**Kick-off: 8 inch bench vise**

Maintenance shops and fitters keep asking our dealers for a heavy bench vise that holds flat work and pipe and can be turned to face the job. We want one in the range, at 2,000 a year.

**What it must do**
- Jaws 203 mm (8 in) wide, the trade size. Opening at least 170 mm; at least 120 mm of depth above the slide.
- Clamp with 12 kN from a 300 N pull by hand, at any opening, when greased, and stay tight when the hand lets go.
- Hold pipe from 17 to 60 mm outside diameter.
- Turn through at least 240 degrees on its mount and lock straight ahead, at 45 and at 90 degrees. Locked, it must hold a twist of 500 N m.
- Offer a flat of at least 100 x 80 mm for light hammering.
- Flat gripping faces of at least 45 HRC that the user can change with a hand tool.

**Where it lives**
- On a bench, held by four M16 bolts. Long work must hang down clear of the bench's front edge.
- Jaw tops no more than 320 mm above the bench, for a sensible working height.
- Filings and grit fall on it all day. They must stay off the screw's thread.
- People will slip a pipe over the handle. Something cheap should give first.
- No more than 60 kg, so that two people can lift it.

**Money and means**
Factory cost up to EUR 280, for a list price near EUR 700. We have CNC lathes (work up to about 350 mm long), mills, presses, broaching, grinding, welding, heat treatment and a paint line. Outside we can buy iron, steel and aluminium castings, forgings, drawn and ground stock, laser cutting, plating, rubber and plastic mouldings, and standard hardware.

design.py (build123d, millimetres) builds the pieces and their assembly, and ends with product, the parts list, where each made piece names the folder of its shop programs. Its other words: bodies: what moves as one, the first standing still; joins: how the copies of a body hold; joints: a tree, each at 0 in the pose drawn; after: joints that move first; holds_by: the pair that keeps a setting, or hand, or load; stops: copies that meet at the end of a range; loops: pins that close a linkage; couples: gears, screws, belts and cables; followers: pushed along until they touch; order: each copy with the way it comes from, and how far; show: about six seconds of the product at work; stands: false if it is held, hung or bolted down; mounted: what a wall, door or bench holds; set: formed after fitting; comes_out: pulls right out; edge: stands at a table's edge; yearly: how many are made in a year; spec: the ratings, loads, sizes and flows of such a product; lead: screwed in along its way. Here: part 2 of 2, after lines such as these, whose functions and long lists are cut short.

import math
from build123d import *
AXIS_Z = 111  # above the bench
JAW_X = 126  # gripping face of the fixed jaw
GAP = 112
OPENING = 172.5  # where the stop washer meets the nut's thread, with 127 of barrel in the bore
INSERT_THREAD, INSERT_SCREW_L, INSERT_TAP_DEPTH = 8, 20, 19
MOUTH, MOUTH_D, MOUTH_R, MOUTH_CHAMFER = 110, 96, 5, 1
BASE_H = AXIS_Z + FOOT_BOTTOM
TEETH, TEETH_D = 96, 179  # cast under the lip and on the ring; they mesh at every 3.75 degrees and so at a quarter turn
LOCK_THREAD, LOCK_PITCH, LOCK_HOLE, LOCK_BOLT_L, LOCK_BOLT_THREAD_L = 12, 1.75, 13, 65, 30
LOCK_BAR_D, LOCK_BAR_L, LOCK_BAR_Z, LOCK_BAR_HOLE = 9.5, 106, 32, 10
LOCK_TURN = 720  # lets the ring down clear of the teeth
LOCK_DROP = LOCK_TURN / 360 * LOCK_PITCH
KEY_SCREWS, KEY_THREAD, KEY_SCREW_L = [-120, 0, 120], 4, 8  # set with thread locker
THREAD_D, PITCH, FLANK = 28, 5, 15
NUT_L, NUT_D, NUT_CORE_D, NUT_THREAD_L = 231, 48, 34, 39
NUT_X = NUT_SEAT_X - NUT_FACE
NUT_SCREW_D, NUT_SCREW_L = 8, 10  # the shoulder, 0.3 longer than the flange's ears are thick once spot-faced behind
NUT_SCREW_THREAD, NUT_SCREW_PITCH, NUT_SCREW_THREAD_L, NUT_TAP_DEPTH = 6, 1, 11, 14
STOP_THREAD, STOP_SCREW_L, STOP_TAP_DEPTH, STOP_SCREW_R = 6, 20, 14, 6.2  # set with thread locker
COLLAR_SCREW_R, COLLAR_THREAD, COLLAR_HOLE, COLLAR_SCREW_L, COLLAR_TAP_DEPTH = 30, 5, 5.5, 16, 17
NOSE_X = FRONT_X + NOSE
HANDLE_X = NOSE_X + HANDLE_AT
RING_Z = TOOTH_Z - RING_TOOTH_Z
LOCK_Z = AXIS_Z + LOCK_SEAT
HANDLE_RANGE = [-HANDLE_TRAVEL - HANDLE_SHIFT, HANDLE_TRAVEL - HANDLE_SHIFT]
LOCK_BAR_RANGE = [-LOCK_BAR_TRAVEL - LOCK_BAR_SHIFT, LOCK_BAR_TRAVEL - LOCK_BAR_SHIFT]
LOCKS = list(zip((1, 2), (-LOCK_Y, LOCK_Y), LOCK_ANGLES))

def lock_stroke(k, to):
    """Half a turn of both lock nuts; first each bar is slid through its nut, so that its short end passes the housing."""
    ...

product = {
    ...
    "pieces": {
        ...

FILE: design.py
        "Insert screw": {"bought": f"ISO4762 M{INSERT_THREAD}x{INSERT_SCREW_L}", "finish": "blackened steel"},
        "Key screw": {"bought": f"ISO4762 M{KEY_THREAD}x{KEY_SCREW_L}"},
        "Stop screw": {"bought": f"ISO4762 M{STOP_THREAD}x{STOP_SCREW_L}"},  # class 12.9
        "Collar screw": {"bought": f"ISO7045 M{COLLAR_THREAD}x{COLLAR_SCREW_L}", "finish": "zinc steel"},

        "Lock bolt": {"bought": "carriage bolt M12 x 65, DIN 603, class 8.8, zinc plated", "material": "zinc steel", "finish": "zinc steel", "grams": 70,
                      "threads": [{"male": True, "d": LOCK_THREAD, "pitch": LOCK_PITCH, "from": [0, 0, -LOCK_BOLT_L], "to": [0, 0, LOCK_BOLT_THREAD_L - LOCK_BOLT_L]}]},
        "Nut screw": {"bought": "shoulder screw 8 x 10 with M6 thread, ISO 7379", "material": "alloy steel 42CrMo4", "finish": "blackened steel", "grams": 11.8,
                      "threads": [{"male": True, "d": NUT_SCREW_THREAD, "pitch": NUT_SCREW_PITCH, "from": [0, 0, -NUT_SCREW_L - NUT_SCREW_THREAD_L], "to": [0, 0, -NUT_SCREW_L]}]},
        "Pipe jaw pin": {"bought": "slotted spring pin ISO 8752 5 x 24, heavy duty, 17.54 kN", "material": "spring steel", "finish": "oiled spring steel", "grams": 2.2},
        "Plate pin": {"bought": "grooved pin 2 x 6, round head, steel, ISO 8746", "material": "mild steel", "finish": "zinc steel", "grams": 0.2},
    },
    "bodies": {
        "base": ["Base-1"],
        "body": ["Body-1", "Main nut-1", "Nut screw-1", "Nut screw-2", "Dust cap-1", "Nameplate-1",
                 "Plate pin-1", "Plate pin-2", "Jaw insert-1", "Insert screw-1", "Insert screw-2", "Pipe jaw-1", "Pipe jaw pin-1", "Pipe jaw pin-2"],
        "slide": ["Front jaw-1", "Barrel-1", "Key-1", "Key screw-1", "Key screw-2", "Key screw-3", "Jaw insert-2", "Insert screw-3", "Insert screw-4",
                  "Pipe jaw-2", "Pipe jaw pin-3", "Pipe jaw pin-4", "Thrust washer-1", "Collar-1", "Collar screw-1", "Collar screw-2", "Collar screw-3"],
        "ring": ["Clamp ring-1"],
        "spindle": ["Screw head-1", "Lead screw-1", "Stop washer-1", "Stop screw-1", "Stop screw-2", "Stop screw-3"],
        "handle": ["Handle-1", "Handle knob-1", "Handle knob-2", "Bumper ring-1", "Bumper ring-2"],
        **{f"lock {part} {n}": [f"Lock {part}-{n}"] for part in ("nut", "bar", "bolt") for n in (1, 2)},
    },
    "joins": [
        ["Barrel-1", "Front jaw-1", "press"],
        ["Dust cap-1", "Main nut-1", "press"],
        ["Lead screw-1", "Screw head-1", "weld"],  # arc welded all round, preheated
        # These threads hold by themselves, and are set with thread locker against working loose.
        *[[f"Handle knob-{n}", "Handle-1", "glue"] for n in (1, 2)],
        *[[f"Nut screw-{n}", "Body-1", "glue"] for n in (1, 2)],
        *[[f"Plate pin-{n}", "Body-1", "press"] for n in (1, 2)],
        *[[f"Bumper ring-{n}", "Handle-1", "press"] for n in (1, 2)],
        *[[f"Pipe jaw pin-{n}", part, "press"] for n in (1, 2) for part in ("Body-1", "Pipe jaw-1")],
        *[[f"Pipe jaw pin-{n}", part, "press"] for n in (3, 4) for part in ("Front jaw-1", "Pipe jaw-2")],
    ],
    "joints": [
        {"name": "swivel", "type": "hinge", "on": "base", "moves": "body", "at": [0, 0, BASE_H], "axis": [0, 0, 1],
         "after": {"lock 1": LOCK_TURN, "lock 2": LOCK_TURN}, "holds_by": ["Clamp ring-1", "Base-1"]},
        # The stop washer on the screw's tip ends the opening. Once it is taken off from behind, screw and jaw can be drawn out for greasing.
        {"name": "jaw", "type": "slide", "on": "body", "moves": "slide", "at": [MOUTH, 0, AXIS_Z], "axis": [1, 0, 0],
         "range": [-GAP, OPENING - GAP], "comes_out": True},
        {"name": "screw", "type": "screw", "on": "body", "moves": "spindle", "at": [NUT_X + NUT_L, 0, AXIS_Z], "axis": [1, 0, 0], "pitch": PITCH,
         "range": [-GAP * 360 / PITCH, (OPENING - GAP) * 360 / PITCH], "comes_out": True},
        # The handle and the lock bars slide freely, and also spin in their holes
        {"name": "handle", "type": "slide", "on": "spindle", "moves": "handle", "at": [HANDLE_X, 0, AXIS_Z], "axis": [0, 1, 0],
         "range": HANDLE_RANGE, "holds_by": "hand"},
        # Each nut rests on the foot and lets its bolt down; the ring sinks from the lip on the bolts' heads.
        # Its bar is slid through after each half turn, to pass the housing. Turned further, a nut comes off
        *[{"name": f"lock {n}", "type": "hinge", "on": "body", "moves": f"lock nut {n}", "at": [0, y, LOCK_Z], "axis": [0, 0, 1],
           "range": [0, LOCK_TURN]} for n, y, _ in LOCKS],
        *[{"name": f"lock bolt {n}", "type": "slide", "on": "body", "moves": f"lock bolt {n}", "at": [0, y, LOCK_Z], "axis": [0, 0, 1],
           "range": [-LOCK_DROP, 0]} for n, y, _ in LOCKS],
        {"name": "ring", "type": "slide", "on": "body", "moves": "ring", "at": [0, 0, RING_Z], "axis": [0, 0, 1], "range": [-LOCK_DROP, 0]},
        *[{"name": f"lock bar {n}", "type": "slide", "on": f"lock nut {n}", "moves": f"lock bar {n}", "at": [0, y, LOCK_Z + LOCK_BAR_Z],
           "axis": [math.cos(math.radians(a)), math.sin(math.radians(a)), 0], "range": LOCK_BAR_RANGE, "holds_by": "hand"} for n, y, a in LOCKS],
    ],
    "couples": [
        *[{"follows": f"lock bolt {n}", "drive": f"lock {n}", "ratio": -LOCK_PITCH / 360, "between": [f"Lock bolt-{n}", f"Lock nut-{n}"]} for n in (1, 2)],
    ],
    "loops": [{"between": ["spindle", "slide"], "at": [NOSE_X, 0, AXIS_Z], "axis": [1, 0, 0]}],
    "followers": [{"joint": "ring", "between": ["Clamp ring-1", "Lock bolt-1", "Lock bolt-2"], "toward": -1}],
    "stops": [
        {"joint": "jaw", "at": -GAP, "between": ["Jaw insert-2", "Jaw insert-1"]},
        {"joint": "screw", "at": (OPENING - GAP) * 360 / PITCH, "between": ["Stop washer-1", "Main nut-1"]},
        *[{"joint": "handle", "at": at, "between": [f"Bumper ring-{n}", "Screw head-1"]} for n, at in zip((2, 1), HANDLE_RANGE)],
        *[{"joint": f"lock bar {n}", "at": at, "between": [f"Lock bar-{n}", f"Lock nut-{n}"]} for n in (1, 2) for at in LOCK_BAR_RANGE],
        {"joint": "ring", "at": 0, "between": ["Clamp ring-1", "Base-1"]},
    ],
    "order": [
        {"put": ["Body-1"]},
        {"put": ["Main nut-1"], "from": [-1, 0, 0], "travel": 230},
        {"put": ["Nut screw-1", "Nut screw-2"], "from": [-1, 0, 0], "travel": 30},
        {"put": ["Nameplate-1"], "from": [0, -1, 0], "travel": 10},
        {"put": ["Plate pin-1", "Plate pin-2"], "from": [0, -1, 0], "travel": 10},
        {"put": ["Pipe jaw pin-1", "Pipe jaw pin-2"], "from": [1, 0, 0], "travel": 35},
        {"put": ["Pipe jaw-1"], "from": [1, 0, 0], "travel": 20},
        {"put": ["Jaw insert-1"], "from": [1, 0, 0], "travel": 20},
        {"put": ["Insert screw-1", "Insert screw-2"], "from": [1, 0, 0], "travel": 35},
        {"put": ["Base-1"], "from": [0, 0, -1], "travel": 20},
        {"put": ["Clamp ring-1"], "from": [0, 0, -1], "travel": 50},
        {"put": ["Lock bolt-1", "Lock bolt-2"], "from": [0, 0, -1], "travel": 100},
        # Each nut is screwed down on its bolt, with the bar slid to and fro past the housing
        *[step for n, _, a in LOCKS for step in (
            {"group": f"lock {n}", "steps": [
                {"put": [f"Lock nut-{n}"]},
                {"put": [f"Lock bar-{n}"], "from": [math.cos(math.radians(a)), math.sin(math.radians(a)), 0], "travel": LOCK_BAR_L}]},
            {"put": [f"@lock {n}"], "from": [0, 0, 1], "travel": 20})],
        {"group": "slide", "steps": [
            {"put": ["Barrel-1"]},
            {"put": ["Key-1"], "from": [0, 0, -1], "travel": 15},
            {"put": ["Key screw-1", "Key screw-2", "Key screw-3"], "from": [0, 0, -1], "travel": 20},
            {"put": ["Front jaw-1"], "from": [1, 0, 0], "travel": 95},
            {"put": ["Pipe jaw pin-3", "Pipe jaw pin-4"], "from": [-1, 0, 0], "travel": 35},
            {"put": ["Pipe jaw-2"], "from": [-1, 0, 0], "travel": 20},
            {"put": ["Jaw insert-2"], "from": [-1, 0, 0], "travel": 20},
            {"put": ["Insert screw-3", "Insert screw-4"], "from": [-1, 0, 0], "travel": 35},
            {"put": ["Thrust washer-1"], "from": [1, 0, 0], "travel": 20}]},
        {"put": ["@slide"], "from": [1, 0, 0], "travel": 210},

        {"group": "spindle", "steps": [
            {"put": ["Screw head-1"]},
            {"put": ["Lead screw-1"], "from": [-1, 0, 0], "travel": 40},
            {"put": ["Collar-1"], "from": [0, 0, 1], "travel": 50}]},
        {"put": ["@spindle"], "from": [1, 0, 0], "travel": 450, "lead": PITCH, "at": [0, 0, AXIS_Z]},
        {"put": ["Collar screw-1", "Collar screw-2", "Collar screw-3"], "from": [1, 0, 0], "travel": 20},
        {"put": ["Stop washer-1"], "from": [-1, 0, 0], "travel": 140},
        {"put": ["Stop screw-1", "Stop screw-2", "Stop screw-3"], "from": [-1, 0, 0], "travel": 160},
        {"put": ["Dust cap-1"], "from": [-1, 0, 0], "travel": 20},
        {"put": ["Handle-1"], "from": [0, -1, 0], "travel": 160},
        {"put": ["Bumper ring-1"], "from": [0, -1, 0], "travel": 15},
        {"put": ["Bumper ring-2"], "from": [0, 1, 0], "travel": 15},
        {"put": ["Handle knob-1"], "from": [0, -1, 0], "travel": 25},
        {"put": ["Handle knob-2"], "from": [0, 1, 0], "travel": 25},
    ],
    "show": [
        {"move": {"screw": -GAP * 360 / PITCH}, "seconds": 2.2, "steady": True},
        *[step for k in range(LOCK_TURN // 180) for step in lock_stroke(k, k + 1)],
        {"move": {"swivel": -8 * 360 / TEETH}, "seconds": 0.8},
        *[step for k in reversed(range(LOCK_TURN // 180)) for step in lock_stroke(k, k)],
        {"move": {"screw": -GAP * 180 / PITCH}, "seconds": 1.1, "steady": True},
    ],
    "stands": False,
    "mounted": ["Base-1"],
    "edge": [1, 0, JAW_X],
    "spec": {
        "grams": 48200,
        # Greased (friction 0.10, 0.08 on the bronze washer), 300 N on a knob gives 15 kN at the jaws, and 14 kN at full opening.
        "work": [{"drive": "screw", "by": "arm", "out": "jaw", "travel": OPENING, "newtons": 12000}],
        "loads": [{"joint": "screw", "newton_metres": 70}],
    },
}
